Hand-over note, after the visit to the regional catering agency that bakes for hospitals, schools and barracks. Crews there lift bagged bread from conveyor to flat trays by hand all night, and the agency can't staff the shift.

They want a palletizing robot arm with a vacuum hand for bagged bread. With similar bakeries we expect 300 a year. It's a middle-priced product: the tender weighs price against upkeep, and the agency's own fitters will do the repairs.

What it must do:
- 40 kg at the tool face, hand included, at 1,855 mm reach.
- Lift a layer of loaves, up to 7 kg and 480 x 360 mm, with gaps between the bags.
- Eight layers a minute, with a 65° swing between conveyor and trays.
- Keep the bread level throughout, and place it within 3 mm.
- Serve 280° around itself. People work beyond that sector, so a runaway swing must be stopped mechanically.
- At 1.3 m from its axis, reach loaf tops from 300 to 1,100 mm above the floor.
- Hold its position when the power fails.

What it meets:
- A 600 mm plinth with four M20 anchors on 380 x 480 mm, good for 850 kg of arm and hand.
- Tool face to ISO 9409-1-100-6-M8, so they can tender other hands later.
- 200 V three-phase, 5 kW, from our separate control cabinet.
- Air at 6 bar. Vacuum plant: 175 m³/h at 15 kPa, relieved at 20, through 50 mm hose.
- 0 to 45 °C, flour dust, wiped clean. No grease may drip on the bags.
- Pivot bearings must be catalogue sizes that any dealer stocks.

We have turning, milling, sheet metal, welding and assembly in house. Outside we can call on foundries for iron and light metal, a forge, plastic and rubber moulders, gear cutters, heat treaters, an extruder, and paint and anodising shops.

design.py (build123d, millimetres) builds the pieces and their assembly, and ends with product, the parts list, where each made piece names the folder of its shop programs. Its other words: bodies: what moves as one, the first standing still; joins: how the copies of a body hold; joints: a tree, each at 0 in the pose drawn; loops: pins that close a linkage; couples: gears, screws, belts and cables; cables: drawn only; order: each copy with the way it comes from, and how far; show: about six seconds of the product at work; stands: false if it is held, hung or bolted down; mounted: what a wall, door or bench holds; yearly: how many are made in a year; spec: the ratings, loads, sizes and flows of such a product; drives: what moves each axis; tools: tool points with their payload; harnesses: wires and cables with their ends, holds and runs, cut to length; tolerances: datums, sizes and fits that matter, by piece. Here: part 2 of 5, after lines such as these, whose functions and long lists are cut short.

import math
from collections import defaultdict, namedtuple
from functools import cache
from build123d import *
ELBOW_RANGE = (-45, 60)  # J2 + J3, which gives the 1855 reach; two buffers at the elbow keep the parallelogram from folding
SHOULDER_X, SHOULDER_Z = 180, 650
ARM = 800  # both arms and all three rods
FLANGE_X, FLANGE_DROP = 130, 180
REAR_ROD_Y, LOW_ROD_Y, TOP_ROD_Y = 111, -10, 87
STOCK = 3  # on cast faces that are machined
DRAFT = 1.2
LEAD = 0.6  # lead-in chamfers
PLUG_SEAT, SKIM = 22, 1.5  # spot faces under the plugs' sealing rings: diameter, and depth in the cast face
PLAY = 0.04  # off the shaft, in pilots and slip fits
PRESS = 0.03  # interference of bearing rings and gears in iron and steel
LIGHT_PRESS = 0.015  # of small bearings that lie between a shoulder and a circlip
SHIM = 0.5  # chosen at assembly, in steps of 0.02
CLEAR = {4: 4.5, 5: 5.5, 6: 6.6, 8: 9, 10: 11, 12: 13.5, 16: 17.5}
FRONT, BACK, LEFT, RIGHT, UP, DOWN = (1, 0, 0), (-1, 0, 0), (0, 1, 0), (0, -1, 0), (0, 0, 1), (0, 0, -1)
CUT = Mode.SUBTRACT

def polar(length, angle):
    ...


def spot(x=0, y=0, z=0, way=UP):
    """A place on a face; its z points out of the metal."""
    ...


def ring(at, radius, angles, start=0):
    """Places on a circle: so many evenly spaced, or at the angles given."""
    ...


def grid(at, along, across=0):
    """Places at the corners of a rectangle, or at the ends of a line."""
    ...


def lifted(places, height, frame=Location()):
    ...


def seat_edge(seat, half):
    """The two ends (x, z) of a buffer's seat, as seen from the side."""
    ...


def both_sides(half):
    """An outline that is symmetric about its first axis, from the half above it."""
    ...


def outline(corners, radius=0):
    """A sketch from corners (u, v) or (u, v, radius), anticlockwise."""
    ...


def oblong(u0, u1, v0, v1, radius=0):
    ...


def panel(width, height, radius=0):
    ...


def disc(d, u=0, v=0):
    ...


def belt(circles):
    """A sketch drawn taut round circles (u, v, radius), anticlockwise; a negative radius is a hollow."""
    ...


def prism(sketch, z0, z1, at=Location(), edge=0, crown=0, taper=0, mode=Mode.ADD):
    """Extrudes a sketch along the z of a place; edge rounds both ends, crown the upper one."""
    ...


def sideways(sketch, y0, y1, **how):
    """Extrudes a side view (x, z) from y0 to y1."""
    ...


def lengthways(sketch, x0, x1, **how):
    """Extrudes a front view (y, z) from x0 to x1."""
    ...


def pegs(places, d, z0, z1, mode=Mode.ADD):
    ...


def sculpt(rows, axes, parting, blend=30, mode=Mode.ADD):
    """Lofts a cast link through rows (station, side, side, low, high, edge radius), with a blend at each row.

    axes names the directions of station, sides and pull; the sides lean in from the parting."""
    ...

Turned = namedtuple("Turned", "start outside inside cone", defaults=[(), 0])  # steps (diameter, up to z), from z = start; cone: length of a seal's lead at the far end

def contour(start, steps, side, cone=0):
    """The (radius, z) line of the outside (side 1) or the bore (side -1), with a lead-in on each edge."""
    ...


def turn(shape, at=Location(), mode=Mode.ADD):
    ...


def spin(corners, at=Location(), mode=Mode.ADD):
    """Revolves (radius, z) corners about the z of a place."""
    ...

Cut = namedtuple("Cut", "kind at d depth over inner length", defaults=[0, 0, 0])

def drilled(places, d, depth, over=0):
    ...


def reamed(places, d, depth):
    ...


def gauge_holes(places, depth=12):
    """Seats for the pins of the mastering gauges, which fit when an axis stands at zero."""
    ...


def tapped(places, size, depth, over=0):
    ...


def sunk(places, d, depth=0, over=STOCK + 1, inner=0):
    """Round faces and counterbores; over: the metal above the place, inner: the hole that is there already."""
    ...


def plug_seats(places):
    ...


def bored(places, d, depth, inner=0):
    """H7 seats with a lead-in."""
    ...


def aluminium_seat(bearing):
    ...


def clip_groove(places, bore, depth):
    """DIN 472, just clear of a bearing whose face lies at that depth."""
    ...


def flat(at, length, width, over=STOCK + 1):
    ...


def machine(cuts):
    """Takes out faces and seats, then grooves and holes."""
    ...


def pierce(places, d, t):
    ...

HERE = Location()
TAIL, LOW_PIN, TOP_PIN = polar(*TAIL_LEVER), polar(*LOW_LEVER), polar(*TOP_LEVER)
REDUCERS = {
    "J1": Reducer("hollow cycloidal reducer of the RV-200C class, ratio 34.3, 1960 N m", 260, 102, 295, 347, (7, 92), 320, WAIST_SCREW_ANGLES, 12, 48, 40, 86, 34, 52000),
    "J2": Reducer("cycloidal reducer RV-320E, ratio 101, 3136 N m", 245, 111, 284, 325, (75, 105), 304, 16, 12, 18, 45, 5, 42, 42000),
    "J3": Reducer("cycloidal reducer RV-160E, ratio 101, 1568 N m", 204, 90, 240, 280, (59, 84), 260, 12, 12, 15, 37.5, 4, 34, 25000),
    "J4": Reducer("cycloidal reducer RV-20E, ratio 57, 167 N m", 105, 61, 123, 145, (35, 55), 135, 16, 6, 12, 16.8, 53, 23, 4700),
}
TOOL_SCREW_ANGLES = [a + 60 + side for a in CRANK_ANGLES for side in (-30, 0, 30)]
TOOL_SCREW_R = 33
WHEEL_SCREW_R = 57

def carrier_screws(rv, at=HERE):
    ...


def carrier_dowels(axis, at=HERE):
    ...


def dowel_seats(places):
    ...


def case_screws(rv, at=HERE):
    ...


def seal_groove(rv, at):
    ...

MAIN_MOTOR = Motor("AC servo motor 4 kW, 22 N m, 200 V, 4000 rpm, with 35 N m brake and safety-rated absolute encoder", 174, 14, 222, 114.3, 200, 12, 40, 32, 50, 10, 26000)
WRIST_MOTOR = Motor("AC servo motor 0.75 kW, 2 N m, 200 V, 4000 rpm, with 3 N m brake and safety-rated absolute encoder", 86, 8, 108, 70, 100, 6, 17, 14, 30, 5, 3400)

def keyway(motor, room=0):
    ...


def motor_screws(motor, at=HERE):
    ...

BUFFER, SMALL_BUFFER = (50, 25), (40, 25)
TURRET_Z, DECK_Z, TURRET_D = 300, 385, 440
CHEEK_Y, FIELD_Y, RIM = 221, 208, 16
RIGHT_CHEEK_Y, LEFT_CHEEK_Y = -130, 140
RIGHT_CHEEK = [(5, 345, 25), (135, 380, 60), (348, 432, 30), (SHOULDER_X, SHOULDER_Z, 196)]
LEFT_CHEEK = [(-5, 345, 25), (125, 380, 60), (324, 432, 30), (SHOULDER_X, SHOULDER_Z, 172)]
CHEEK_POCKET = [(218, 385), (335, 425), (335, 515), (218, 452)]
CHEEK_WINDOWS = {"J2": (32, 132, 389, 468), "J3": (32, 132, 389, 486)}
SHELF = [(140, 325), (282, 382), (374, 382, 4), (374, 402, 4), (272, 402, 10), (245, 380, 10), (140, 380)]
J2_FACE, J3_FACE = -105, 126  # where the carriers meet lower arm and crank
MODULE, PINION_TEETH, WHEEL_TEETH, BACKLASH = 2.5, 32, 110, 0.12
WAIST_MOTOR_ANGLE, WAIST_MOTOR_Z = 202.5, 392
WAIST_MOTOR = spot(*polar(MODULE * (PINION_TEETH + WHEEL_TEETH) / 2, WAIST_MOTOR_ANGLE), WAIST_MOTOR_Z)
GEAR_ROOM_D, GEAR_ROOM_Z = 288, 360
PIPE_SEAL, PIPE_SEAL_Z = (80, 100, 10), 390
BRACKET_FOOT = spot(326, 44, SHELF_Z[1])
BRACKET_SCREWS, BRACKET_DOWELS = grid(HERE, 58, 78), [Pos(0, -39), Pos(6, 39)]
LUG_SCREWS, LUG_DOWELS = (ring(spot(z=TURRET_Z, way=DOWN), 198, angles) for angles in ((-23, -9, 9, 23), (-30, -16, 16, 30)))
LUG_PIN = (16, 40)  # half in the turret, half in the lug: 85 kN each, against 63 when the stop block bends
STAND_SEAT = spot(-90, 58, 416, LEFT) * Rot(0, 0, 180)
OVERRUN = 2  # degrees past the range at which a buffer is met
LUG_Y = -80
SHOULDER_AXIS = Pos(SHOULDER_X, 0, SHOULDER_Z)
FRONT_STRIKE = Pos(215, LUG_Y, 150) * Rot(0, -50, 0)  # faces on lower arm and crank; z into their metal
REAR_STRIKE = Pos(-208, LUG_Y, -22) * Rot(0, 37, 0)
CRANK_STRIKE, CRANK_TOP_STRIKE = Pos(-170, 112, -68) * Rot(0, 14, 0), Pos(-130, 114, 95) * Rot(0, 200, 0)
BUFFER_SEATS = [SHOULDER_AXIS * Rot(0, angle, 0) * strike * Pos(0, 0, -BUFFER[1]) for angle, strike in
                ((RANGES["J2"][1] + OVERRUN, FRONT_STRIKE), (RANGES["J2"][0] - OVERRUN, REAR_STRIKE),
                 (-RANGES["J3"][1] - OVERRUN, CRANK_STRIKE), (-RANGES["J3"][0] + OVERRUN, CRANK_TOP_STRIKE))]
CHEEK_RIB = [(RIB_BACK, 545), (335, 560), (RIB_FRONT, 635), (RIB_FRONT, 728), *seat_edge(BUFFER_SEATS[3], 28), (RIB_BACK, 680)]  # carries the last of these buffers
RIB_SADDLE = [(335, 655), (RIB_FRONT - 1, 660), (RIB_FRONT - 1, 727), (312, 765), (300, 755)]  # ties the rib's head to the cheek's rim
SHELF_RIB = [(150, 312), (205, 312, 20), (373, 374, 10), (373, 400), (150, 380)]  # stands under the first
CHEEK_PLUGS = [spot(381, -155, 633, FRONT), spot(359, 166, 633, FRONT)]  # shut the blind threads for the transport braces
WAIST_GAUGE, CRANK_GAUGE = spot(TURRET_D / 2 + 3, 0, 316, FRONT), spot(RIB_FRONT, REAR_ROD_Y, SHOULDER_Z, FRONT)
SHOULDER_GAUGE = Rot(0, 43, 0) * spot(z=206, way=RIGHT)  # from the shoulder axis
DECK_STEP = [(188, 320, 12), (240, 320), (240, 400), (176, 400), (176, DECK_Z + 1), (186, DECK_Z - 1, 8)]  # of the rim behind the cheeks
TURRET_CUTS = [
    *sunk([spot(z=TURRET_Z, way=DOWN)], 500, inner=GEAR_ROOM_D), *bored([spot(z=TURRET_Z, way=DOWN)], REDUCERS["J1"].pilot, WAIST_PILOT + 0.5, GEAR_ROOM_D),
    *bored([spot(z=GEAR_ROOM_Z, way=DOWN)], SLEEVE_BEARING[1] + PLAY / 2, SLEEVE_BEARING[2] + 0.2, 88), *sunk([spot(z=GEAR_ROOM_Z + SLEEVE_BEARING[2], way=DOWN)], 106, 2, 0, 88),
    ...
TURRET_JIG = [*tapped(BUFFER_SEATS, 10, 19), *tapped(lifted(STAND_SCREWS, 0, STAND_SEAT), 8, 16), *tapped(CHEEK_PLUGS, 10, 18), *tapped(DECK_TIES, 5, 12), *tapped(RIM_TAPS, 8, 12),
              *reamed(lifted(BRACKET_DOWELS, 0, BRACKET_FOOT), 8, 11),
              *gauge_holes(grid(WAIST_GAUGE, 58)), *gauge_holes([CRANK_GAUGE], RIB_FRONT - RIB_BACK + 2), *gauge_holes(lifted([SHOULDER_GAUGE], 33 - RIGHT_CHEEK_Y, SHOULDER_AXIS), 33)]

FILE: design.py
@cache
def turret_skin():
    with BuildPart() as skin:
        prism(disc(TURRET_D), TURRET_Z - STOCK, DECK_Z, taper=3, crown=12)
        revolve(Rot(0, 0, 90) * (Plane.XZ * outline(DECK_STEP)), Axis.Z, 180, mode=CUT)
        prism(oblong(-41, 41, -19, 13, 8), -10, 0, WAIST_GAUGE)
        prism(disc(136), TURRET_Z - STOCK - WAIST_MOTOR_Z, -20, WAIST_MOTOR)
        prism(panel(178, 178, 16), -32, STOCK, WAIST_MOTOR, taper=2)
        prism(disc(110), DECK_Z - 2, PIPE_SEAL_Z + STOCK, taper=3)
        sideways(outline(SHELF), RIGHT_CHEEK_Y - 20, LEFT_CHEEK_Y + 20)
        prism(panel(92, 110, 8), -6, STOCK, BRACKET_FOOT, taper=3)
        for cheek, y0, y1, field in ((RIGHT_CHEEK, -CHEEK_Y, RIGHT_CHEEK_Y, (-240, -FIELD_Y)), (LEFT_CHEEK, LEFT_CHEEK_Y, CHEEK_Y, (FIELD_Y, 240))):
            sideways(belt(cheek), y0, y1, edge=11)
            sideways(belt([(x, z, r - RIM) for x, z, r in cheek]), *field, edge=5, mode=CUT)
        sideways(outline(SHELF_RIB), RIGHT_CHEEK_Y - 14, LUG_Y + 29)
        prism(oblong(-28, 28, -62, 28, 8), -85, 0, BUFFER_SEATS[0], crown=4)
        prism(oblong(-28, 28, -62, 24, 8), DECK_Z - 3 - BUFFER_SEATS[1].position.Z, 0, BUFFER_SEATS[1], crown=4)  # a pillar on the deck
        prism(oblong(-26, 26, -24, 45, 8), -85, 0, BUFFER_SEATS[2], edge=4)
        sideways(outline(CHEEK_RIB, 5), 94, LEFT_CHEEK_Y + 12, edge=3)
        sideways(outline(RIB_SADDLE, 6), LEFT_CHEEK_Y, LEFT_CHEEK_Y + 55, edge=5)
        prism(oblong(-28, 28, -36, 14, 6), -26, 0, STAND_SEAT)
        pegs(CHEEK_PLUGS, 30, -15, SKIM)
        prism(oblong(-22, 22, -21, 10, 4), 1 - RIGHT_CHEEK_Y, 33 - RIGHT_CHEEK_Y, SHOULDER_AXIS * SHOULDER_GAUGE, edge=2)
    return skin.part


@cache
def turret_room():
    with BuildPart() as room:
        prism(disc(GEAR_ROOM_D), TURRET_Z - 40, GEAR_ROOM_Z, crown=4)
        prism((disc(396) - disc(352)) & oblong(15, 150, 45, 215), TURRET_Z - 40, GEAR_ROOM_Z + 4)
        prism((disc(396) - disc(352)) & oblong(15, 150, -215, -45), TURRET_Z - 40, GEAR_ROOM_Z + 4)
        prism(disc(88), TURRET_Z, PIPE_SEAL_Z + 30)
        prism(disc(92), -74, 30, WAIST_MOTOR)
        for axis, y0, y1 in (("J2", -250, RIGHT_CHEEK_Y), ("J3", LEFT_CHEEK_Y, 250)):
            sideways(disc(REDUCERS[axis].pilot - 2 * STOCK, SHOULDER_X, SHOULDER_Z), y0, y1)
            sideways(oblong(*CHEEK_WINDOWS[axis], 16), y0, y1)
        sideways(outline(CHEEK_POCKET, 16), -250, -165, edge=10)
    return room.part


def make_turret():
    with BuildPart() as turret:
        add(turret_skin())
        add(turret_room(), mode=CUT)
        machine(TURRET_CUTS + TURRET_JIG)
    return turret.part


STOP_LUG = both_sides([(255, 118, 6), (196.5, 97, 11), (177, 129, 6), (149, 108, 4), (180, 38, 60)])  # its flanks meet the stop's buffers at 142 degrees each way
STOP_LUG_HEIGHT = 50
STOP_LUG_CUTS = [*drilled([Pos(0, 0, -TURRET_Z) * at * spot(way=DOWN) for at in LUG_SCREWS], CLEAR[10], STOP_LUG_HEIGHT + 1),
                 *reamed([Pos(0, 0, -TURRET_Z) * at * spot(way=DOWN) for at in LUG_DOWELS], LUG_PIN[0], LUG_PIN[1] / 2 + 2)]


def make_stop_lug():
    with BuildPart() as lug:
        prism(outline(STOP_LUG), -STOP_LUG_HEIGHT, 0)
        machine(STOP_LUG_CUTS)
    return lug.part


# waist gears: z as on the reducer and on the motor
WHEEL = Turned(116, [(MODULE * (WHEEL_TEETH + 2), 141)], [(98, 129), (236, 141)])
WHEEL_CUTS = drilled(ring(spot(z=WHEEL.inside[0][1]), WHEEL_SCREW_R, 6), CLEAR[8], 14)
# The pinion slides onto the keyed shaft (H7/g6), so no force goes through the motor's bearings. Its seat stands proud of the shaft's end:
# washer and locked M8 clamp it against the shaft's shoulder with 25 kN, which holds the peak of 50 N m even without the key
PINION_SEAT = MAIN_MOTOR.reach + 1
PINION = Turned(7, [(52, 41), (MODULE * (PINION_TEETH + 2), 70)], [(MAIN_MOTOR.shaft, PINION_SEAT), (46, 70)])
PINION_WASHER = (8.4, 44, 5)


def toothed(teeth):
    """An involute wheel of 20 degrees, with a tooth on +x."""
    pitch = MODULE * teeth / 2
    base, root, tip = pitch * math.cos(math.radians(20)), pitch - 1.25 * MODULE, pitch + MODULE

    def unwound(r):
        pressure = math.acos(min(1, base / r))
        return math.degrees(math.tan(pressure) - pressure)

    half = 90 / teeth - math.degrees(BACKLASH / 2 / pitch) + unwound(pitch)
    radii = [root + (tip - root) * k / 6 for k in range(7)]
    flanks = [[Vector(*polar(r, 360 * k / teeth + side * (half - unwound(r)))) for r in radii[::-side]] for k in range(teeth) for side in (-1, 1)]
    edges = []
    for flank, following in zip(flanks, flanks[1:] + flanks[:1]):
        middle = (flank[-1] + following[0]).normalized() * flank[-1].length
        edges += [Edge.make_spline(flank), Edge.make_three_point_arc(flank[-1], middle, following[0])]
    return Face(Wire(edges))


def gear_rim(teeth, z0, z1):
    tip = MODULE * (teeth + 2) / 2
    prism(toothed(teeth), z0, z1)
    for z, inward in ((z0, 1), (z1, -1)):
        spin([(tip - LEAD - 1, z - inward), (tip + 1, z - inward), (tip + 1, z + inward * (LEAD + 1))], mode=CUT)


def make_centre_wheel():
    with BuildPart() as wheel:
        gear_rim(WHEEL_TEETH, WHEEL.start, WHEEL.outside[0][1])
        spin([(0, WHEEL.start), *contour(WHEEL.start, WHEEL.inside, -1), (0, WHEEL.inside[-1][1])], mode=CUT)
        machine(WHEEL_CUTS)
    return wheel.part


def make_waist_pinion():
    (hub, neck), (_, end) = PINION.outside
    with BuildPart() as pinion:
        turn(Turned(PINION.start, [(hub, neck + 1)]))
        gear_rim(PINION_TEETH, neck, end)
        spin([(0, PINION.start), *contour(PINION.start, PINION.inside, -1), (0, end)], mode=CUT)
        prism(keyway(MAIN_MOTOR, 0.3), PINION.start, end, mode=CUT)  # DIN 6885, 10 wide
    return pinion.part


# motor flanges: z outward from the rim of the reducer's case
MOTOR_FLANGES = {"J2": (336, 268), "J3": (286, 236)}  # rim, boss
FLANGE_RIM, FLANGE_HEIGHT, FLANGE_ROOM = 13, 40, 11


def flange_ports(axis):
    return ring(spot(z=FLANGE_HEIGHT), MOTOR_FLANGES[axis][1] / 2 - 16, (110, 290))


def motor_flange_cuts(axis):
    (rim, boss), rv, rough = MOTOR_FLANGES[axis], REDUCERS[axis], MAIN_MOTOR.pilot - 2 * STOCK
    under, top = spot(way=DOWN), spot(z=FLANGE_HEIGHT)
    return [*sunk([under], rim + 4, inner=boss - 24), *bored([under], rv.pilot, 6.5, boss - 24),
            *sunk([top], boss + 4, inner=rough), *bored([top], MAIN_MOTOR.pilot, FLANGE_HEIGHT - FLANGE_ROOM + 1, rough),
            *sunk(case_screws(rv, spot(z=FLANGE_RIM)), 21, over=4),
            *drilled(case_screws(rv, under), CLEAR[12], FLANGE_RIM + 3), *tapped(motor_screws(MAIN_MOTOR, top), 12, 19), *tapped(flange_ports(axis), 10, FLANGE_HEIGHT - FLANGE_ROOM + 5)]


@cache
def motor_flange_skin(axis):
    rim, boss = MOTOR_FLANGES[axis]
    with BuildPart() as skin:
        spin([(0, -STOCK), (rim / 2, -STOCK), (rim / 2 - 0.6, FLANGE_RIM + 2, 2), (boss / 2, FLANGE_RIM + 2, 1.5), (boss / 2 - 1, FLANGE_HEIGHT + STOCK), (0, FLANGE_HEIGHT + STOCK)])
    return skin.part


@cache
def motor_flange_room(axis):
    with BuildPart() as room:
        prism(disc(MOTOR_FLANGES[axis][1] - 24), -30, FLANGE_ROOM, crown=3)
        prism(disc(MAIN_MOTOR.pilot - 2 * STOCK), 0, FLANGE_HEIGHT + 30)
    return room.part


def motor_flange(axis):
    with BuildPart() as flange:
        add(motor_flange_skin(axis))
        add(motor_flange_room(axis), mode=CUT)
        machine(motor_flange_cuts(axis))
    return flange.part


def make_j2_motor_flange():
    return motor_flange("J2")


def make_j3_motor_flange():
    return motor_flange("J3")


# ================================================================ rod ends: z from the eye's middle toward the lever that holds the pin
EYE_D, EYE_HALF, LEVER_FACE, PIN_GRIP = 86, 30, 35, 21
ROD_BEARING, ROD_BEARING_AT = (30, 55, 34), -17  # NNF 5006: 67 kN static, against 18.4 kN in the rear rod at J3's peak
ROD_COLLAR = Turned(-ROD_BEARING_AT, [(37, 19), (48.2, 29), (46, LEVER_FACE)], [(30.2, LEVER_FACE)])  # the eye centres it until the pin is in
# The levelling pins overhang: 9.5 kN and 332 N m at the lever's face in a 2 g move. Collar and pin are one piece, the shank is pressed through the lever,
# and a locked M16 bolt of class 10.9 draws the collar home with 100 kN, so that its face opens at 840 N m and slips at 15 kN
PIN_JOURNAL, PIN_COLLAR = [(ROD_BEARING[0] - 0.01, -ROD_BEARING_AT), (37, 19)], 47
ROD_PIN = Turned(ROD_BEARING_AT + 0.5, [*PIN_JOURNAL, (PIN_COLLAR, LEVER_FACE), (ROD_BEARING[0] + PRESS + LIGHT_PRESS, LEVER_FACE + PIN_GRIP - 1)])
PIN_END_CUTS = tapped([spot(z=ROD_PIN.start, way=DOWN)], 8, 18)
ROD_PIN_CUTS = [*tapped([spot(z=ROD_PIN.outside[-1][1])], 16, 24), *PIN_END_CUTS]
LEVER_WASHER = Turned(0, [(44, 9)], [(CLEAR[16], 9)])
PIN_WASHER = Turned(0, [(37, 5)], [(CLEAR[8], 5)])  # holds the bearing against the collar
FORK = (58, 74, 146, 166)  # faces of the two cheeks, along y
FORK_D, FORK_BORE = 104, 56
FORK_PIN = Turned(-60, [(98, -55), (FORK_BORE - PLAY, -36), (37, ROD_BEARING_AT), (30 - 0.01, 52)])
FORK_SCREWS = ring(HERE, 40, 12, 15)
FORK_PIN_CUTS = drilled(lifted(FORK_SCREWS, 0, spot(z=FORK_PIN.start, way=DOWN)), CLEAR[5], 6)


def pin_socket(at):
    """The seat of a rod pin, through its lever."""
    return [*sunk([at], 56), *bored([at], ROD_BEARING[0], PIN_GRIP + 1)]


def pin_back(at):
    """Where the washer of a rod pin's bolt lies."""
    return at * spot(z=-PIN_GRIP, way=DOWN)


def fork_cuts():
    outer, inner = spot(TAIL[0], FORK[3], TAIL[1], LEFT), spot(TAIL[0], REAR_ROD_Y - LEVER_FACE, TAIL[1], LEFT)
    return [*sunk([outer], FORK_D + 4), *bored([outer], FORK_BORE, 21), *sunk([inner], 52), *bored([inner], ROD_BEARING[0], 17.5, 24), *tapped(lifted(FORK_SCREWS, 0, outer), 5, 13)]


def fork_end():
    sideways(disc(FORK_D + 2, *TAIL), FORK[0] - 1, FORK[3] + 2, edge=4)


def fork_slot(floor):
    with BuildPart() as slot:
        sideways(outline([(-445, -70), *floor, (-445, 150)]), FORK[1], FORK[2])
        sideways(disc(48, *TAIL), FORK[1], REAR_ROD_Y - LEVER_FACE + STOCK, mode=CUT)
        sideways(disc(24, *TAIL), FORK[0] - 6, REAR_ROD_Y)
    add(slot.part)


@cache
def make_rod_collar():
    with BuildPart() as collar:
        turn(ROD_COLLAR)
    return collar.part


@cache
def make_rod_pin():
    with BuildPart() as pin:
        turn(ROD_PIN)
        machine(ROD_PIN_CUTS)
    return pin.part


def make_lever_washer():
    with BuildPart() as washer:
        turn(LEVER_WASHER)
    return washer.part


def make_pin_washer():
    with BuildPart() as washer:
        turn(PIN_WASHER)
    return washer.part


@cache
def make_fork_pin():
    with BuildPart() as pin:
        turn(FORK_PIN)
        machine(FORK_PIN_CUTS)
    return pin.part


# ================================================================ rods: z from eye to eye, y along the pins
REAR_SHANK, LEVEL_SHANK = (52, 32), (44, 22)  # wide, thick
REAR_EYES = [spot(way=RIGHT), spot(z=ARM, way=RIGHT)]
LOW_EYES = [spot(way=LEFT), spot(z=ARM, way=LEFT)]
TOP_EYES = [spot(way=RIGHT), spot(z=ARM, way=LEFT)]
ROD_PAD = spot(0, 20, 495, LEFT) * Rot(0, 0, 180)
ROD_PAD_SCREWS = grid(HERE, 0, 50)
EYE_PAD = (90, 26)  # across both sides of each eye, with threads for the user's cable clips
EYE_JIG = tapped([at for z in (0, ARM) for side in (-1, 1) for at in grid(spot(side * (EYE_PAD[0] - 1) / 2, 0, z, (side, 0, 0)), 40)], 6, 8)


def eye_cuts(eyes):
    mouths, backs = [at * spot(z=-EYE_HALF, way=DOWN) for at in eyes], lifted(eyes, EYE_HALF)
    return [*sunk(mouths + backs, EYE_D + 4, inner=44), *bored(mouths, ROD_BEARING[1] - LIGHT_PRESS, EYE_HALF + ROD_COLLAR.start, 44), *sunk(backs, 49, 14, 0, 44),
            *clip_groove(mouths, ROD_BEARING[1], EYE_HALF + ROD_BEARING_AT)]


REAR_ROD_CUTS = [*eye_cuts(REAR_EYES), *flat(ROD_PAD, 50, 100), *tapped(lifted(ROD_PAD_SCREWS, 0, ROD_PAD), 8, 17)]


@cache
def rod_skin(shank):
    """An I-section that flares into two eyes, drafted both ways from y = 0."""
    half, thick = shank[0] / 2, shank[1] / 2
    side = [(34, 0), (half, 100, 200), (half, ARM - 100, 200), (34, ARM)]
    with BuildPart() as skin:
        sideways(outline([*side, *((-c[0], *c[1:]) for c in reversed(side))]), -thick, 0, taper=3)
        fillet(skin.edges().group_by(Axis.Y)[0].filter_by(Axis.X, reverse=True), 3)
        sideways(oblong(10 - half, half - 10, 85, ARM - 85, 10), -thick - 10, -thick / 2, edge=4, mode=CUT)
        for z in (0, ARM):
            sideways(disc(EYE_D, 0, z), -EYE_HALF - STOCK, 0, taper=2)
            sideways(Pos(0, z) * panel(*EYE_PAD, 2), 1 - EYE_HALF, 0, taper=2)
        mirror(about=Plane.XZ)
        if shank == REAR_SHANK:
            prism(panel(38, 84, 10), -16, STOCK, ROD_PAD, taper=3)
    return skin.part


@cache
def rod_room():
    with BuildPart() as room:
        pegs(LOW_EYES, 44, -55, 55)
    return room.part


def rod(shank, cuts):
    with BuildPart() as link:
        add(rod_skin(shank))
        add(rod_room(), mode=CUT)
        machine([*cuts, *EYE_JIG])
    return link.part


def make_rear_rod():
    return rod(REAR_SHANK, REAR_ROD_CUTS)


def make_lower_levelling_rod():
    return rod(LEVEL_SHANK, eye_cuts(LOW_EYES))


def make_upper_levelling_rod():
    return rod(LEVEL_SHANK, eye_cuts(TOP_EYES))


# ================================================================ levelling bracket: from the middle of its foot
BRACKET_PIN = BRACKET_FOOT.inverse() * spot(SHOULDER_X + LOW_PIN[0], LOW_ROD_Y + LEVER_FACE, SHOULDER_Z + LOW_PIN[1], RIGHT)
BRACKET_WEB, BRACKET_SOLE = 37, 26
BRACKET_CUTS = [*flat(spot(way=DOWN), 110, 126), *tapped([at * spot(way=DOWN) for at in BRACKET_SCREWS], 12, BRACKET_SOLE + 4),
                *reamed([at * spot(way=DOWN) for at in BRACKET_DOWELS], 8, 11), *pin_socket(BRACKET_PIN),
                *sunk([pin_back(BRACKET_PIN)], 46, over=BRACKET_WEB - PIN_GRIP + 1)]


@cache
def bracket_skin():
    x, y, z = BRACKET_PIN.position
    with BuildPart() as skin:
        sideways(oblong(-46, 46, -STOCK, BRACKET_SOLE, 2), -54, 0, taper=1)
        sideways(belt([(-30, 14, 10), (32, 14, 10), (x, z, EYE_D / 2)]), y + 1, 0, taper=2, crown=5)
        mirror(about=Plane.XZ)
        prism(disc(52), -3, STOCK, BRACKET_PIN, taper=5)
    return skin.part


def make_levelling_bracket():
    with BuildPart() as bracket:
        add(bracket_skin())
        machine(BRACKET_CUTS)
    return bracket.part


# ================================================================ lower arm: from the shoulder axis
# z, right, left, rear, front, edge radius
LOWER_ROWS = [(60, -102, 46, -150, 160, 24), (150, -102, 46, -122, 196, 24), (225, -106, 46, -96, 200, 24), (360, -191, 46, -46, 200, 25),
              (440, -191, 46, -30, 200, 25), (570, -191, 46, -40, 200, 25), (795, -191, 46, -84, 88, 25)]
LOWER_ROOM = [(136, -54, 28, -110, 185, 12), (230, -88, 28, -80, 188, 12), (365, -178, 35, -32, 188, 12),
              (440, -178, 35, -17, 188, 12), (566, -178, 35, -27, 187, 12), (775, -178, 35, -67, 84, 12)]
TOWER_Y, LEGS, LOWER_WALL = -88, (-108, -55, 68, 85), 12
LOWER_NOTCH = [(260, 385), (260, 930), (-140, 930), (-140, 605), (55, 605, 40), (150, 490, 60), (192, 385, 20)]
NOTCH_FRONT = [(TOWER_Y - 1, 384, 60), (110, 384), (110, 940), (TOWER_Y - 1, 940)]  # (y, z): the front wall sweeps up into the tower
LOWER_HUB = [(0, 0, 168), (178, 200, 18), (45, 175, 43), (-32, 212, -40)]
LEG_GAP = [(-220, -220), (260, -220), (260, 198), (45, 198, 30), (-25, 148, 30), (-124, 93, 3), (-145, 131), (-220, 131)]
LEG_ARCHES = [(-220, 100, 30), (100, 260, 0)]  # from x, to x, radius into the left wall; in front that corner lies in the leg gap
LOWER_WINDOW = (45, 127, 480, 585)
ELBOW_D, ELBOW_RING_D, ELBOW_RING_Y, ELBOW_END, ELBOW_JOINT = 174, 216, -120, -220, -84
ELBOW_COVE = [(80, -2), (104, -2), (88, 1, 14), (85, 17), (80, 17)]  # blends the hub into the ring
ELBOW_BEARING, ELBOW_CUP, ELBOW_BEARINGS_AT, ELBOW_SEAL = (100, 140, 25), 20, (-108, -170), (110, 130, 12)  # 32920
ELBOW_CUPS, ELBOW_CAGE_ROOM = (ELBOW_BEARINGS_AT[0] - ELBOW_BEARING[2] + ELBOW_CUP, ELBOW_BEARINGS_AT[1] - ELBOW_CUP), 134  # the cups' outer faces
ELBOW_COVER_SCREWS = ring(HERE, 78, 4)
LEG_BEARING = (120, 150, 16)  # 6824
LEG_FLOAT = 1  # the bearing's outer ring slides in its seat, and takes up the errors between the two reducers
HUB_D, HUB_Y, HUB_SUMP, HUB_BRIDGE = 236, -50, -72, 70
HUB_DRAIN = spot(y=HUB_Y - SKIM, way=LEFT)
ELBOW_STRIKES = [Pos(152, -63, -46), Pos(-144, -63, -32)]  # pads under the upper arm
ELBOW_BUFFERS = [Pos(0, 0, ARM) * Rot(0, -angle, 0) * strike * Pos(0, 0, -SMALL_BUFFER[1]) for angle, strike in zip((ELBOW_RANGE[0] - OVERRUN, ELBOW_RANGE[1] + OVERRUN), ELBOW_STRIKES)]
BUFFER_BOSS = [*(corner for seat in ELBOW_BUFFERS for corner in seat_edge(seat, 27)), (-35, 612), (71, 612)]
BUFFER_BACKING = [(-85, 560), (-85, 730), (-114, 730), (-114, 600, 30), (-99, 560)]  # (y, z): the tower's wall is thicker behind the boss
PAD_Y = 50
CLAMP_PLATE, CLAMP_PLATE_SIZE = spot(18, PAD_Y, 288, LEFT) * Rot(0, 0, 180), (98, 88)
CLAMP_PLATE_SCREWS = grid(HERE, 77, 67)
EXIT_PLATE = spot(20, PAD_Y, 480, LEFT) * Rot(0, 0, 180)  # x runs rearward on both plates
EXIT_OUTLINE = [(-53, -64), (44, -64), (77, 40), (77, 64), (-53, 64)]
EXIT_SCREWS = [Pos(-43, -54), Pos(34, -54), Pos(66, 53), Pos(-43, 53)]
EXIT_WINDOW = (-28, 32, -46, 48)
LOWER_CUTS = [
    *sunk([spot(y=J2_FACE - 4, way=RIGHT)], 276, inner=70), *bored([spot(y=J2_FACE - 4, way=RIGHT)], REDUCERS["J2"].output, 4, 70),
    *tapped(carrier_screws(REDUCERS["J2"], spot(y=J2_FACE, way=RIGHT)), 16, 40), seal_groove(REDUCERS["J2"], spot(y=J2_FACE, way=RIGHT)),
    *dowel_seats(carrier_dowels("J2", spot(y=J2_FACE, way=RIGHT))), *tapped([spot(y=HUB_SUMP, way=RIGHT)], 10, HUB_Y - HUB_SUMP + 4),
    *sunk([spot(0, ELBOW_END, ARM, RIGHT)], ELBOW_D + 4, inner=124), *bored([spot(0, ELBOW_END, ARM, RIGHT)], aluminium_seat(ELBOW_BEARING), ELBOW_CUPS[0] - ELBOW_END, 124),
    *sunk([spot(0, ELBOW_CUPS[0], ARM, RIGHT)], ELBOW_CAGE_ROOM, 9, 0, 124), *tapped(lifted(ELBOW_COVER_SCREWS, 0, spot(0, ELBOW_END, ARM, RIGHT)), 6, 12),
    *sunk([spot(0, TOWER_Y + 1, ARM, LEFT)], ELBOW_RING_D + 2, inner=124), *bored([spot(0, TOWER_Y + 1, ARM, LEFT)], ELBOW_SEAL[1], ELBOW_SEAL[2] + 1, 124),
    *sunk([spot(y=LEGS[3] + 3, way=LEFT)], 190, inner=142), *bored([spot(y=LEGS[3] + 3, way=LEFT)], LEG_BEARING[1] + PLAY / 2, LEG_BEARING[2] + LEG_FLOAT, 142),
    *tapped(lifted(CLAMP_PLATE_SCREWS, 0, CLAMP_PLATE) + lifted(EXIT_SCREWS, 0, EXIT_PLATE), 6, 13),
    *gauge_holes(lifted([SHOULDER_GAUGE], 118)), *plug_seats([HUB_DRAIN]),
]
LOWER_JIG = tapped(ELBOW_BUFFERS, 10, 18)


@cache
def lower_arm_skin():
    with BuildPart() as notch:
        sideways(outline(LOWER_NOTCH, 14), TOWER_Y, 100, edge=10)
        lengthways(outline(NOTCH_FRONT), -150, 270, mode=Mode.INTERSECT)
    with BuildPart() as skin:
        sculpt(LOWER_ROWS, "zyx", 0)
        add(notch.part, mode=CUT)
        sideways(belt(LOWER_HUB), LEGS[0] + 4, LEGS[3], edge=9)
        sideways(disc(270), J2_FACE - 4 - STOCK, LEGS[1] - 10)
        sideways(disc(184), LEGS[2], LEGS[3] + 3 + STOCK)
        sideways(disc(ELBOW_D, 0, ARM), ELBOW_END - STOCK, TOWER_Y - 10)
        sideways(disc(ELBOW_RING_D, 0, ARM), ELBOW_RING_Y, TOWER_Y + 1 + STOCK, edge=6)
        spin(ELBOW_COVE, spot(0, ELBOW_RING_Y, ARM, RIGHT))
        prism(oblong(-80, 42, -21, 23, 6), 0, 62, FRONT_STRIKE, edge=4)
        prism(oblong(-24, 70, -21, 23, 6), 0, 58, REAR_STRIKE, edge=4)
        prism(oblong(-22, 22, -21, 10, 4), 98, 118, SHOULDER_GAUGE, crown=2)
        sideways(outline(BUFFER_BOSS, 3), TOWER_Y - 5, -42)
        prism(panel(*CLAMP_PLATE_SIZE, 8), -14, 0, CLAMP_PLATE)
        prism(outline(EXIT_OUTLINE, 8), -22, 0, EXIT_PLATE)
    return skin.part


@cache
def lower_arm_room():
    with BuildPart() as room:
        sculpt(LOWER_ROOM, "zyx", 0)
        sideways(oblong(-100, 260, 370, ARM), TOWER_Y - LOWER_WALL, TOWER_Y + 5, mode=CUT)  # the tower's inner wall
        sideways(outline(BUFFER_BOSS, 3), TOWER_Y, -42, mode=CUT)
        lengthways(outline(BUFFER_BACKING), -100, 260, mode=CUT)
        sideways(disc(ELBOW_D - 4, 0, ARM), -200, 60, mode=CUT)
        sideways(disc(300) - disc(HUB_D - 2), -82, LEGS[1] + 12, edge=9)
        sideways(panel(310, HUB_BRIDGE), -90, LEGS[1], mode=CUT)  # bridges the groove, so that the riser feeds hub and rear lug
        for x0, x1, corner in LEG_ARCHES:
            lengthways(outline([(LEGS[1], -220), (31, -220), (31, 196, corner), (LEGS[1], 196, 55)]), x0, x1)
        sideways(outline(LEG_GAP), 20, LEGS[2])
        sideways(oblong(*LOWER_WINDOW, 36), -230, -160)
        lengthways(oblong(-58, 12, 400, 530, 22), -80, 10)
        sideways(disc(124, 0, ARM), -250, -60)
        sideways(disc(142), 40, 120)
        sideways(disc(HUB_D), -95, HUB_Y, edge=4, mode=CUT)
        sideways(disc(70), -140, HUB_SUMP, edge=6)
        prism(panel(58, 48, 8), -30, 30, CLAMP_PLATE)
        prism(oblong(*EXIT_WINDOW, 14), -30, 30, EXIT_PLATE)
    return room.part


def make_lower_arm():
    with BuildPart() as arm:
        add(lower_arm_skin())
        add(lower_arm_room(), mode=CUT)
        machine(LOWER_CUTS + LOWER_JIG)
    return arm.part


# elbow: z along the link's y
AXLE_BEARING, AXLE_BEARINGS_AT, AXLE_SEAT = (40, 68, 38), (-30, 8), -37  # NNF 5008: 103 kN static, against 24 kN in a 2 g move
ELBOW_SHAFT = Turned(-192 + SHIM, [(100 - 0.01, ELBOW_BEARINGS_AT[0]), (ELBOW_SEAL[0], ELBOW_JOINT)], [(CLEAR[12], -98), (AXLE_BEARING[0] + 0.02, ELBOW_JOINT)])
ELBOW_SCREWS = ring(HERE, 34, 6)
ELBOW_SHAFT_CUTS = drilled(lifted(ELBOW_SCREWS, ELBOW_JOINT), CLEAR[12], 112)
ELBOW_SPACER = Turned(ELBOW_BEARINGS_AT[1], [(139.8, -133)], [(130, -133)])
ELBOW_RETAINER = Turned(-203, [(112, -195), (99.8, ELBOW_SHAFT.start - SHIM)], [(CLEAR[12], ELBOW_SHAFT.start - SHIM)])
ELBOW_RETAINER_CUTS = drilled(lifted(ELBOW_SCREWS, ELBOW_RETAINER.outside[-1][1]), CLEAR[12], 12)
ELBOW_COVER = Turned(ELBOW_END - 3, [(ELBOW_D - 2, ELBOW_END), (139.8, ELBOW_CUPS[1] - SHIM)], [(0, ELBOW_END + 1), (ELBOW_CAGE_ROOM, ELBOW_CUPS[1] - SHIM)])
ELBOW_COVER_CUTS = drilled(lifted(ELBOW_COVER_SCREWS, 0, spot(z=ELBOW_COVER.start, way=DOWN)), CLEAR[6], 4)
AXLE_END = 36  # rests in the elbow cap, so that both walls of the upper arm carry the axle
PLATE_AXLE = Turned(-96, [(AXLE_BEARING[0] - 0.01, AXLE_BEARINGS_AT[1] + AXLE_BEARING[2]), (48, 72), (AXLE_END - PLAY, 167)])
PLATE_AXLE_CUTS = tapped([spot(z=PLATE_AXLE.start, way=DOWN)], 12, 27)
AXLE_COLLAR = Turned(AXLE_SEAT, [(59.2, -32), (50, AXLE_BEARINGS_AT[0])], [(40.2, AXLE_BEARINGS_AT[0])])  # the plate's hub centres it until the axle is in


def make_elbow_shaft():
    with BuildPart() as shaft:
        turn(ELBOW_SHAFT)
        machine(ELBOW_SHAFT_CUTS)
    return shaft.part


def make_elbow_spacer():
    with BuildPart() as spacer:
        turn(ELBOW_SPACER)
    return spacer.part


def make_elbow_retainer():
    with BuildPart() as retainer:
        turn(ELBOW_RETAINER)
        machine(ELBOW_RETAINER_CUTS)
    return retainer.part


def make_elbow_cover():
    with BuildPart() as cover:
        turn(ELBOW_COVER)
        machine(ELBOW_COVER_CUTS)
    return cover.part


def make_plate_axle():
    with BuildPart() as axle:
        turn(PLATE_AXLE)
        machine(PLATE_AXLE_CUTS)
    return axle.part


def make_axle_collar():
    with BuildPart() as collar:
        turn(AXLE_COLLAR)
    return collar.part


# ================================================================ elbow plate: from the elbow axis
PLATE_Y, PLATE_HUB_Y, PLATE_HUB_D = (LOW_ROD_Y + LEVER_FACE, TOP_ROD_Y - LEVER_FACE), AXLE_SEAT + 2, 94
PLATE_PINS = [spot(LOW_PIN[0], PLATE_Y[0], LOW_PIN[1], RIGHT), spot(TOP_PIN[0], PLATE_Y[1], TOP_PIN[1], LEFT)]
PLATE_FACE, PLATE_CORE = spot(y=PLATE_Y[1], way=LEFT), 56
PLATE_CUTS = [*sunk([PLATE_FACE], PLATE_HUB_D + 2, inner=PLATE_CORE), *bored([PLATE_FACE], AXLE_BEARING[1] - LIGHT_PRESS, PLATE_Y[1] - AXLE_BEARINGS_AT[0], PLATE_CORE),
              *sunk([spot(y=PLATE_HUB_Y, way=RIGHT)], 60, 6, 0, PLATE_CORE),
              *clip_groove([PLATE_FACE], AXLE_BEARING[1], PLATE_Y[1] - PLATE_AXLE.outside[0][1]), *pin_socket(PLATE_PINS[1]), *pin_socket(PLATE_PINS[0]),
              *sunk([pin_back(at) for at in PLATE_PINS], 46, over=PLATE_Y[1] - PLATE_Y[0] - PIN_GRIP)]


@cache
def elbow_plate_skin():
    face = PLATE_Y[1] - 1
    with BuildPart() as skin:
        sideways(belt([(0, 0, PLATE_HUB_D / 2 + 5), (*LOW_PIN, 33), (*TOP_PIN, 33)]), PLATE_Y[0] + 1, face, taper=2, crown=3)
        sideways(disc(PLATE_HUB_D), PLATE_HUB_Y, face, taper=2, crown=4)
        prism(disc(PLATE_HUB_D - 4), -2, STOCK, spot(y=PLATE_Y[1], way=LEFT), taper=5)
        for at in PLATE_PINS:
            prism(disc(52), -2, STOCK, at, taper=5)
    return skin.part


@cache
def elbow_plate_room():
    with BuildPart() as room:
        sideways(disc(PLATE_CORE), PLATE_HUB_Y - 25, PLATE_Y[1] + 28)
    return room.part


def make_elbow_plate():
    with BuildPart() as plate:
        add(elbow_plate_skin())
        add(elbow_plate_room(), mode=CUT)
        machine(PLATE_CUTS)
    return plate.part


# ================================================================ crank: from the shoulder axis
# x, under, top, right, left, edge radius
CRANK_ROWS = [(-368, -19, 84, FORK[0], FORK[3] - 1, 7), (-285, -41, 83, FORK[0], FORK[3] - 1, 7), (-222, -55, 82, 90, FORK[3] - 1, 7),
              (-186, -64, 82, 93, 134, 7), (-125, -79, 88, 93, 130, 7), (-50, -102, 102, 93, 129, 7)]
CRANK_HUB_D, CRANK_BACK = 240, 92
CRANK_SLOT, CRANK_RELIEF = [(-258, -70), (-281, 50), (-281, 150)], [(-294, 22, 6), (-186, 88), (-186, 92), (-294, 92)]  # room for the rod
CRANK_DRAIN, CRANK_SUMP = spot(y=105, way=RIGHT), J3_FACE - 4
CRANK_SPIGOT_Y = LEGS[3] + 3 - LEG_BEARING[2]
CRANK_CUTS = [*sunk([spot(y=J3_FACE + 4, way=LEFT)], CRANK_HUB_D + 4, inner=60, over=6), *bored([spot(y=J3_FACE + 4, way=LEFT)], REDUCERS["J3"].output, 4, 60),
              *tapped(carrier_screws(REDUCERS["J3"], spot(y=J3_FACE, way=LEFT)), 16, 21), seal_groove(REDUCERS["J3"], spot(y=J3_FACE, way=LEFT)), *fork_cuts(),
              *sunk([spot(y=CRANK_SPIGOT_Y, way=RIGHT)], 132, inner=90), Cut("spigot", spot(y=CRANK_SPIGOT_Y, way=RIGHT), 162, LEG_BEARING[2], 0, LEG_BEARING[0] + PRESS),
              *dowel_seats(carrier_dowels("J3", spot(y=J3_FACE, way=LEFT))), *tapped([spot(y=CRANK_SUMP, way=LEFT)], 10, 22), *plug_seats([CRANK_DRAIN])]
CRANK_JIG = gauge_holes([spot(CRANK_HUB_D / 2, REAR_ROD_Y, 0, FRONT)])


@cache
def crank_skin():
    with BuildPart() as skin:
        sculpt(CRANK_ROWS, "xzy", REAR_ROD_Y, blend=10)
        fork_end()
        for side in (-1, 1):  # the pad that meets the buffer on the cheek's rib
            prism(panel(48, 26, 4), 0, 17, CRANK_TOP_STRIKE * spot(0, REAR_ROD_Y - CRANK_TOP_STRIKE.position.Y, 13, (0, side, 0)), taper=2)
        middle = spot(y=REAR_ROD_Y, way=LEFT)
        spin([(0, CRANK_SPIGOT_Y - STOCK - REAR_ROD_Y), (63, CRANK_SPIGOT_Y - STOCK - REAR_ROD_Y), (64, CRANK_BACK - REAR_ROD_Y), (CRANK_HUB_D / 2 - 1, CRANK_BACK - REAR_ROD_Y, 6),
              (CRANK_HUB_D / 2, 0), (CRANK_HUB_D / 2 - 1, J3_FACE + 4 + STOCK - REAR_ROD_Y), (0, J3_FACE + 4 + STOCK - REAR_ROD_Y)], middle)
    return skin.part

@cache
def crank_room():
    with BuildPart() as room:
        fork_slot(CRANK_SLOT)
        sideways(outline(CRANK_RELIEF), FORK[0] - 6, FORK[2])
        sideways(disc(90), 45, CRANK_DRAIN.position.Y - SKIM, edge=8)
        sideways(disc(60), CRANK_SUMP, 160)
    return room.part


def make_crank():
    with BuildPart() as crank:
        add(crank_skin())
        add(crank_room(), mode=CUT)
        machine(CRANK_CUTS + CRANK_JIG)
    return crank.part


# ================================================================ upper arm: from the elbow axis
UPPER_PARTING, UPPER_TOP, UPPER_LEFT = 35, 167, 168
# x, right, left, under, top, edge radius
UPPER_ROWS = [(-372, FORK[0], 166, -19, 84, 8), (-262, FORK[0], 166, 20, 136, 10), (-190, 54, UPPER_LEFT, 20, UPPER_TOP, 12), (-122, -32, UPPER_LEFT, -8, UPPER_TOP, 13),
              (-72, -79, UPPER_LEFT, -100, UPPER_TOP, 13), (45, -79, UPPER_LEFT, -100, UPPER_TOP, 13), (112, -79, UPPER_LEFT, -44, UPPER_TOP, 13),
              (188, -79, UPPER_LEFT, -44, UPPER_TOP, 13), (242, -79, 136, 17, UPPER_TOP, 13), (305, -78, 98, 17, UPPER_TOP, 13), (430, -70, 50, 19, 126, 13),
              (650, -57, 39, -44, 51, 13), (790, -55, 39, -44, 50, 13)]
UPPER_ROOM = [(-250, 70, 154, 30, 126, 4), (-184, 70, 154, 30, 151, 4), (-114, -14, 154, 8, 150, 8), (-66, -54, 154, -20, 150, 8), (184, -55, 154, -20, 150, 8),
              (240, -59, 121, 29, 150, 5), (302, -63, 85, 29, 153, 5), (427, -59, 38, 30, 114, 4), (648, -46, 28, -33, 41, 4), (725, -45, 28, -33, 41, 4)]
UPPER_MOUTH = [(-62, -49), (256, -49, 44), (256, 44, 40), (196, 44, 8), (196, 134, 8), (172, 149), (-128, 149, 30), (-128, 50, 30)]  # the open underside
UPPER_WEB, UPPER_WEB_Y = [(204, -40), (450, -40), (450, 170), (156, 170), (156, 151), (204, 151, 45)], (48, 66)  # shuts the box beside the levelling rod, and runs out into the roof
ELBOW_BOSS = [(0, -90), (112, -90), (112, -56), (62, AXLE_SEAT - 2, 20), (0, AXLE_SEAT - 2)]
UPPER_SLOT = [(-258, -70), (-275, 20, 20), (-316, 55, 20), (-330, 150)]
UPPER_WINDOW, ROD_ARCH = (-85, 155, -50, 69), (62, 142, -120, 138)
UPPER_STEP = [(-162, -30), (-60, -30), (-60, 72), (-162, 72)]
TAIL_WINDOW = [(-142, 80), (-62, 80), (-75, 146), (-120, 146)]
NOSE_D, NOSE = 124, (-58, 48)
WRIST_BEARING, WRIST_CUP, WRIST_BEARINGS_AT, WRIST_SEAL = (50, 80, 20), 15.5, (-44, 6), (58, 72, 8)  # 32010
WRIST_CUPS, WRIST_CAGE_ROOM = (WRIST_BEARINGS_AT[0] + WRIST_BEARING[2] - WRIST_CUP, WRIST_BEARINGS_AT[1] + WRIST_CUP), 76  # the cups' outer faces
NOSE_SCREWS = ring(HERE, 49, 4, 45)
ACCESS, ACCESS_D, ACCESS_CAP_D = spot(y=UPPER_LEFT + 1, way=LEFT), 108, 136
ELBOW_CAP = Turned(-16, [(ACCESS_D - PLAY, 0), (ACCESS_CAP_D, 4)], [(AXLE_END, -1), (0, 4)])
ACCESS_SCREWS = ring(HERE, 61.5, 4, 45)
ELBOW_CAP_CUTS = drilled(lifted(ACCESS_SCREWS, ELBOW_CAP.outside[-1][1]), CLEAR[5], 5)
TOP_PADS = [spot(x, 120, UPPER_TOP + 6) for x in (88, 168)]
TOP_PAD_SCREWS = [at for pad in TOP_PADS for at in grid(pad, 0, 36)]
SIDE_PAD, NOSE_PAD = spot(159, UPPER_LEFT + 1, 44, LEFT) * Rot(0, 0, 180), spot(660, 42, -4, LEFT) * Rot(0, 0, 180)
SIDE_PAD_SCREWS, NOSE_PAD_SCREWS = grid(HERE, 40, 28), grid(HERE, 30)
NOSE_TOP, TOP_BOSS = spot(718, -8, 55), spot(-76, -54, UPPER_TOP + 3)  # for the user's equipment
TAIL_RECESS = Pos(-224, 106, 152) * Rot(0, -23, 0)
SENSOR_PAD, SENSOR_SCREWS = Pos(505, -6, 104) * Rot(0, 19, 0) * Rot(0, 0, 90), grid(HERE, 0, 70)
UPPER_CUTS = [
    *sunk([spot(y=ELBOW_JOINT, way=RIGHT)], ELBOW_RING_D + 2), *bored([spot(y=ELBOW_JOINT, way=RIGHT)], AXLE_BEARING[0] + 0.02, AXLE_SEAT - ELBOW_JOINT + STOCK + 1),
    *tapped(lifted(ELBOW_SCREWS, 0, spot(y=ELBOW_JOINT, way=RIGHT)), 12, 35),
    *sunk([spot(ARM, NOSE[0], 0, RIGHT)], NOSE_D + 2, inner=66), *bored([spot(ARM, NOSE[0], 0, RIGHT)], WRIST_SEAL[1], WRIST_SEAL[2] + 1, 66),
    *sunk([spot(ARM, NOSE[1], 0, LEFT)], NOSE_D + 2, inner=66), *bored([spot(ARM, NOSE[1], 0, LEFT)], aluminium_seat(WRIST_BEARING), NOSE[1] - WRIST_CUPS[0], 66),
    *sunk([spot(ARM, WRIST_CUPS[0], 0, LEFT)], WRIST_CAGE_ROOM, 6.5, 0, 66), *tapped(lifted(NOSE_SCREWS, 0, spot(ARM, NOSE[1], 0, LEFT)), 5, 13),
    *sunk([ACCESS], ACCESS_CAP_D + 8, inner=ACCESS_D - 2 * STOCK), *bored([ACCESS], ACCESS_D, 22, ACCESS_D - 2 * STOCK),
    *sunk([spot(y=AXLE_SEAT, way=LEFT)], 66), *tapped(lifted(ACCESS_SCREWS, 0, ACCESS), 5, 24),
    *fork_cuts(), *tapped(lifted(SIDE_PAD_SCREWS, 0, SIDE_PAD), 6, 26), *tapped(lifted(NOSE_PAD_SCREWS, 0, NOSE_PAD), 6, 20),
]
UPPER_JIG = [*tapped(TOP_PAD_SCREWS, 8, 27), *tapped(lifted(SENSOR_SCREWS, 0, SENSOR_PAD), 5, 17), *tapped(grid(NOSE_TOP, 0, 30), 6, 16), *tapped([TOP_BOSS], 8, 12)]


@cache
def upper_arm_skin():
    with BuildPart() as skin:
        sculpt(UPPER_ROWS, "xyz", UPPER_PARTING, blend=45)
        fork_end()
        sideways(outline(UPPER_STEP, 16), -76, 40, edge=8)
        sideways(disc(ELBOW_RING_D), ELBOW_JOINT - STOCK, -68)
        sideways(disc(ACCESS_CAP_D + 4), 158, UPPER_LEFT + 1 + STOCK)
        sideways(disc(NOSE_D, ARM), NOSE[0] - STOCK, NOSE[1] + STOCK, edge=5)
        for pad in TOP_PADS:
            prism(panel(30, 66, 8), -10, 0, pad, taper=5)
        for strike in ELBOW_STRIKES:
            prism(oblong(-21, 21, -14, 19, 6), 0, 24, strike, edge=2)
        prism(panel(28, 56, 12), -10, 0, NOSE_TOP, taper=5)
        prism(disc(23), -14, 0, TOP_BOSS, taper=3)
        prism(panel(84, 80, 12), 0, 10, TAIL_RECESS * spot(z=6, way=DOWN), taper=30, mode=CUT)
        prism(panel(50, 94, 8), -8, 0, SENSOR_PAD, taper=22)
        prism(panel(60, 48, 6), -11, 0, SIDE_PAD)
        prism(panel(52, 26, 6), -10, 0, NOSE_PAD)
    return skin.part


@cache
def upper_arm_room():
    with BuildPart() as room:
        sculpt(UPPER_ROOM, "xyz", UPPER_PARTING, blend=45)
        prism(outline(UPPER_MOUTH, 14), -140, 60)
        prism(oblong(*UPPER_WINDOW, 36), 120, 200)
        sideways(outline(UPPER_WEB), *UPPER_WEB_Y, edge=6, mode=CUT)
        lengthways(oblong(*ROD_ARCH, 28), 150, 440)
        sideways(outline(TAIL_WINDOW, 16), -110, 60)
        prism(oblong(560, 612, -26, 6, 15), 30, 120)
        sideways(disc(ACCESS_D - 2 * STOCK), 140, 200)
        sideways(disc(66, ARM), -90, 80)
        fork_slot(UPPER_SLOT)
        prism(oblong(-24, 24, -20, 20, 6), -10, 30, ELBOW_STRIKES[0], crown=5, mode=CUT)
        spin(ELBOW_BOSS, spot(way=LEFT), CUT)
        sideways(disc(62), -90, AXLE_SEAT + STOCK, mode=CUT)
    return room.part


def make_upper_arm():
    with BuildPart() as arm:
        add(upper_arm_skin())
        add(upper_arm_room(), mode=CUT)
        machine(UPPER_CUTS + UPPER_JIG)
    return arm.part


def make_elbow_cap():
    with BuildPart() as cap:
        turn(ELBOW_CAP)
        machine(ELBOW_CAP_CUTS)
    return cap.part


# ================================================================ wrist: from its pivot
WRIST_FLOOR, WRIST_CHEEK, WRIST_LEVER = (-100, -55), (-120, -72), (TOP_ROD_Y + LEVER_FACE, 160)
WRIST_CHEEK_SIDE = [(0, 0, 94), (30, -69, 30), (193, -87, 12), (187, -58, 18)]
WRIST_LEVER_SIDE = [(28, -87, 12), (162, -87, 12), (154, -55, 20), (*TOP_PIN, 54)]
WRIST_PLAN = [(30, -112), (203, -112), (208, 22), (176, 62), (176, 152), (22, 152), (22, 66), (56, 54), (56, -62), (30, -74)]
WRIST_SHAFT = Turned(WRIST_CHEEK[0] - 12, [(146, WRIST_CHEEK[0]), (70 - PLAY, -70), (WRIST_SEAL[0], WRIST_BEARINGS_AT[0]), (50 - 0.01, 23 - SHIM)], [(50, -122), (0, 23 - SHIM)])
WRIST_SHAFT_SCREWS = ring(HERE, 60, 8)
WRIST_SHAFT_CUTS = [*tapped([spot(z=WRIST_SHAFT.outside[-1][1])], 12, 24), *drilled(lifted(WRIST_SHAFT_SCREWS, 0, spot(z=WRIST_SHAFT.start, way=DOWN)), CLEAR[10], 13)]
WRIST_SPACER = Turned(-24, [(79.8, WRIST_BEARINGS_AT[1])], [(72, WRIST_BEARINGS_AT[1])])
WRIST_RETAINER = Turned(23, [(49.8, 26), (58, 32)], [(CLEAR[12], 32)])  # centred, like its shim, in the bearing's bore
WRIST_CAP_D = 62  # lets shim and retainer through
WRIST_COVER = Turned(WRIST_CUPS[1] + SHIM, [(79.8, NOSE[1]), (112, NOSE[1] + 5)], [(WRIST_CAGE_ROOM, NOSE[1] - 2), (WRIST_CAP_D, NOSE[1] + 5)])
WRIST_COVER_CUTS = drilled(lifted(NOSE_SCREWS, NOSE[1] + 5), CLEAR[5], 6)
# Six locked screws hold the lever pin by its flange to 1600 N m, against 690; its pilot alone would bear that at 47 MPa. z as in the rod ends
LEVER_BACK, LEVER_BORE, LEVER_FLANGE = spot(TOP_PIN[0], WRIST_LEVER[1], TOP_PIN[1], LEFT), 50, (92, 8)
LEVER_PIN = Turned(ROD_PIN.start, [*PIN_JOURNAL, (PIN_COLLAR, LEVER_FACE), (LEVER_BORE - PLAY, WRIST_LEVER[1] - TOP_ROD_Y), (LEVER_FLANGE[0], WRIST_LEVER[1] - TOP_ROD_Y + LEVER_FLANGE[1])])
LEVER_SCREWS = ring(HERE, 37, 6)
LEVER_PIN_CUTS = [*drilled(lifted(LEVER_SCREWS, LEVER_PIN.outside[-1][1]), CLEAR[8], LEVER_FLANGE[1] + 1), *PIN_END_CUTS]
WRIST_UNDER, WRIST_TOP = spot(FLANGE_X, 0, WRIST_FLOOR[0], DOWN), spot(FLANGE_X, 0, WRIST_FLOOR[1])
STAY_SEAT = spot(68, 136, WRIST_FLOOR[0], DOWN)
STAY_SCREWS = grid(HERE, 40)
# The first tie stands well ahead of the pivot, so that the harness flexes evenly between it and the arm's nose
WRIST_TIES = [at * Rot(0, 0, 90) for at in (spot(90, 106, WRIST_FLOOR[1] + 4), spot(70, WRIST_LEVER[1] - 1, -28, LEFT))]
BOX_SEAT = spot(180, 88, -78, FRONT)
BOX_SCREWS = grid(HERE, 30)
WRIST_PORTS = [spot(FLANGE_X, WRIST_CHEEK[0] + 1, -76, RIGHT), spot(58, 0, -78, BACK)]
WRIST_CUTS = [
    *flat(spot(110, 20, WRIST_FLOOR[0], DOWN), 220, 290), *sunk([WRIST_UNDER], 114, 12, inner=62), *bored([WRIST_UNDER], REDUCERS["J4"].pilot, 7, 114),
    *tapped(case_screws(REDUCERS["J4"], WRIST_UNDER) + lifted(STAY_SCREWS, 0, STAY_SEAT), 6, 14),
    *flat(WRIST_TOP, 96, 96), *bored([WRIST_TOP], WRIST_MOTOR.pilot, 6, 62), *tapped(motor_screws(WRIST_MOTOR, WRIST_TOP), 6, 14),
    *sunk([spot(y=WRIST_CHEEK[0], way=RIGHT)], 160, inner=64), *bored([spot(y=WRIST_CHEEK[0], way=RIGHT)], 70, 49, 64),
    *tapped(lifted(WRIST_SHAFT_SCREWS, 0, spot(y=WRIST_CHEEK[0], way=RIGHT)), 10, 22),
    *sunk([LEVER_BACK], LEVER_FLANGE[0] + 6, inner=LEVER_BORE - 2 * STOCK), *bored([LEVER_BACK], LEVER_BORE, WRIST_LEVER[1] - WRIST_LEVER[0] + 1, LEVER_BORE - 2 * STOCK),
    *tapped(lifted(LEVER_SCREWS, 0, LEVER_BACK), 8, 20), *plug_seats(WRIST_PORTS[1:]),
]
WRIST_JIG = [*tapped(WRIST_TIES, 5, 12), *tapped(lifted(BOX_SCREWS, 0, BOX_SEAT), 6, 12), *drilled(WRIST_PORTS[:1], 8, 92), *drilled(WRIST_PORTS[1:], 8, 44), *tapped(WRIST_PORTS, 10, 11),
             *gauge_holes([spot(207, 0, -88, FRONT)])]


@cache
def wrist_skin():
    with BuildPart() as skin:
        prism(outline(WRIST_PLAN, 8), WRIST_FLOOR[0] - STOCK, WRIST_FLOOR[1] - 1, taper=DRAFT, crown=4)
        sideways(belt(WRIST_CHEEK_SIDE), WRIST_CHEEK[0] + 1, WRIST_CHEEK[1], edge=8)
        sideways(belt(WRIST_LEVER_SIDE), WRIST_LEVER[0] + 1, WRIST_LEVER[1] - 1, edge=6)
        sideways(disc(156), WRIST_CHEEK[0] - STOCK, WRIST_CHEEK[0] + 4)
        prism(disc(LEVER_FLANGE[0] + 2), -4, STOCK, LEVER_BACK)
        prism(panel(90, 90, 10), -4, STOCK, WRIST_TOP)
        prism(panel(56, 30, 5), -10, 0, BOX_SEAT)
        prism(panel(44, 22, 4), -7, 0, WRIST_TIES[0], taper=5)
    return skin.part


@cache
def wrist_room():
    with BuildPart() as room:
        prism(disc(62), -70, 25, WRIST_TOP)
        sideways(disc(64), WRIST_CHEEK[0] - 25, WRIST_CHEEK[1] + 10)
        prism(disc(LEVER_BORE - 2 * STOCK), -50, 10, LEVER_BACK)
    return room.part


def make_wrist_housing():
    with BuildPart() as housing:
        add(wrist_skin())
        add(wrist_room(), mode=CUT)
        machine(WRIST_CUTS + WRIST_JIG)
    return housing.part


def make_wrist_shaft():
    with BuildPart() as shaft:
        turn(WRIST_SHAFT)
        machine(WRIST_SHAFT_CUTS)
    return shaft.part


def make_wrist_spacer():
    with BuildPart() as spacer:
        turn(WRIST_SPACER)
    return spacer.part


def make_wrist_retainer():
    with BuildPart() as retainer:
        turn(WRIST_RETAINER)
    return retainer.part


def make_lever_pin():
    with BuildPart() as pin:
        turn(LEVER_PIN)
        machine(LEVER_PIN_CUTS)
    return pin.part


def make_wrist_cover():
    with BuildPart() as cover:
        turn(WRIST_COVER)
        machine(WRIST_COVER_CUTS)
    return cover.part


# tool flange, ISO 9409-1-100-6-M8: z up from the tool face
TOOL_FLANGE_HEIGHT, TOOL_SCREW_SEAT = 25, 15
TOOL_FLANGE = Turned(0, [(125, 7), (120, TOOL_FLANGE_HEIGHT + 3)], [(63, 6), (0, 15), (30, TOOL_FLANGE_HEIGHT), (REDUCERS["J4"].output, TOOL_FLANGE_HEIGHT + 3)])
FLANGE_DRAIN, FLANGE_GAUGE = (Rot(0, 0, angle) * spot(60, 0, 18, FRONT) for angle in (-60, 14))
TOOL_FACE = spot(way=DOWN)
TOOL_THREADS, TOOL_DOWELS = ring(TOOL_FACE, 50, 6, 30), ring(TOOL_FACE, 50, 2)
TOOL_CLOCK = 15  # of the nine screws against the dowels
TOOL_SCREWS = ring(Rot(0, 0, TOOL_CLOCK) * TOOL_FACE, TOOL_SCREW_R, TOOL_SCREW_ANGLES)
TOOL_FLANGE_CUTS = [*sunk(TOOL_SCREWS, 14, TOOL_SCREW_SEAT, 0), *drilled(lifted(TOOL_SCREWS, -TOOL_SCREW_SEAT), CLEAR[8], 11), *tapped(TOOL_THREADS, 8, 16), *reamed(TOOL_DOWELS, 8, 15),
                    seal_groove(REDUCERS["J4"], spot(z=TOOL_FLANGE_HEIGHT))]
TOOL_FLANGE_JIG = [*drilled([FLANGE_DRAIN], 4, 46), *tapped([FLANGE_DRAIN], 6, 10), *gauge_holes([FLANGE_GAUGE])]


def make_tool_flange():
    with BuildPart() as flange:
        turn(TOOL_FLANGE)
        machine(TOOL_FLANGE_CUTS + TOOL_FLANGE_JIG)
    return flange.part


# ================================================================ covers and cable brackets of sheet
THIN, THICK, HEAVY = 2, 3, 5
TIE_HOLE, TIE_SPAN = 7, 22  # pairs of holes for cable ties
Clamp = namedtuple("Clamp", "name bore foot cap screw")  # split blocks that grip the harness at both sides of a joint
TRUNK_CLAMP, ARM_CLAMP, CONDUIT_CLAMP = Clamp("Trunk clamp", 30, 20, 20, 45), Clamp("Cable clamp", 17.5, 40, 15, 60), Clamp("Conduit clamp", 37, 23, 23, 50)


def clamp_plan(clamp):
    return panel(clamp.bore + 26, 24, 4)


def clamp_screws(clamp, at=HERE):
    return grid(at, clamp.bore + 13)


def clamp_threads(clamp, at):
    return tapped(clamp_screws(clamp, at), 5, 7)


def make_clamp_half(clamp, height):
    with BuildPart() as half:
        prism(clamp_plan(clamp), 0, height)
        pegs([spot(z=height, way=LEFT)], clamp.bore, -14, 14, CUT)
        pierce(clamp_screws(clamp), CLEAR[5], height)
    return half.part


def flat_cover(sketch, t, screws, size):
    with BuildPart() as cover:
        prism(sketch, 0, t)
        pierce(screws, CLEAR[size], t)
    return cover.part


# The shaft shims take the screws' force past the taper bearings and set their preload; the cover shims take up the cups' end play
def make_elbow_shaft_shim():
    return flat_cover(disc(ELBOW_BEARING[0] - 1), SHIM, [HERE, *ELBOW_SCREWS], 12)


def make_wrist_shaft_shim():
    return flat_cover(disc(WRIST_BEARING[0] - 1), SHIM, [HERE], 12)


def cover_shim(seat, bore):
    with BuildPart() as shim:
        prism(disc(seat - 0.4) - disc(bore), 0, SHIM)
    return shim.part


def make_elbow_cover_shim():
    return cover_shim(ELBOW_BEARING[1], ELBOW_CAGE_ROOM)


def make_wrist_cover_shim():
    return cover_shim(WRIST_BEARING[1], WRIST_CAGE_ROOM)
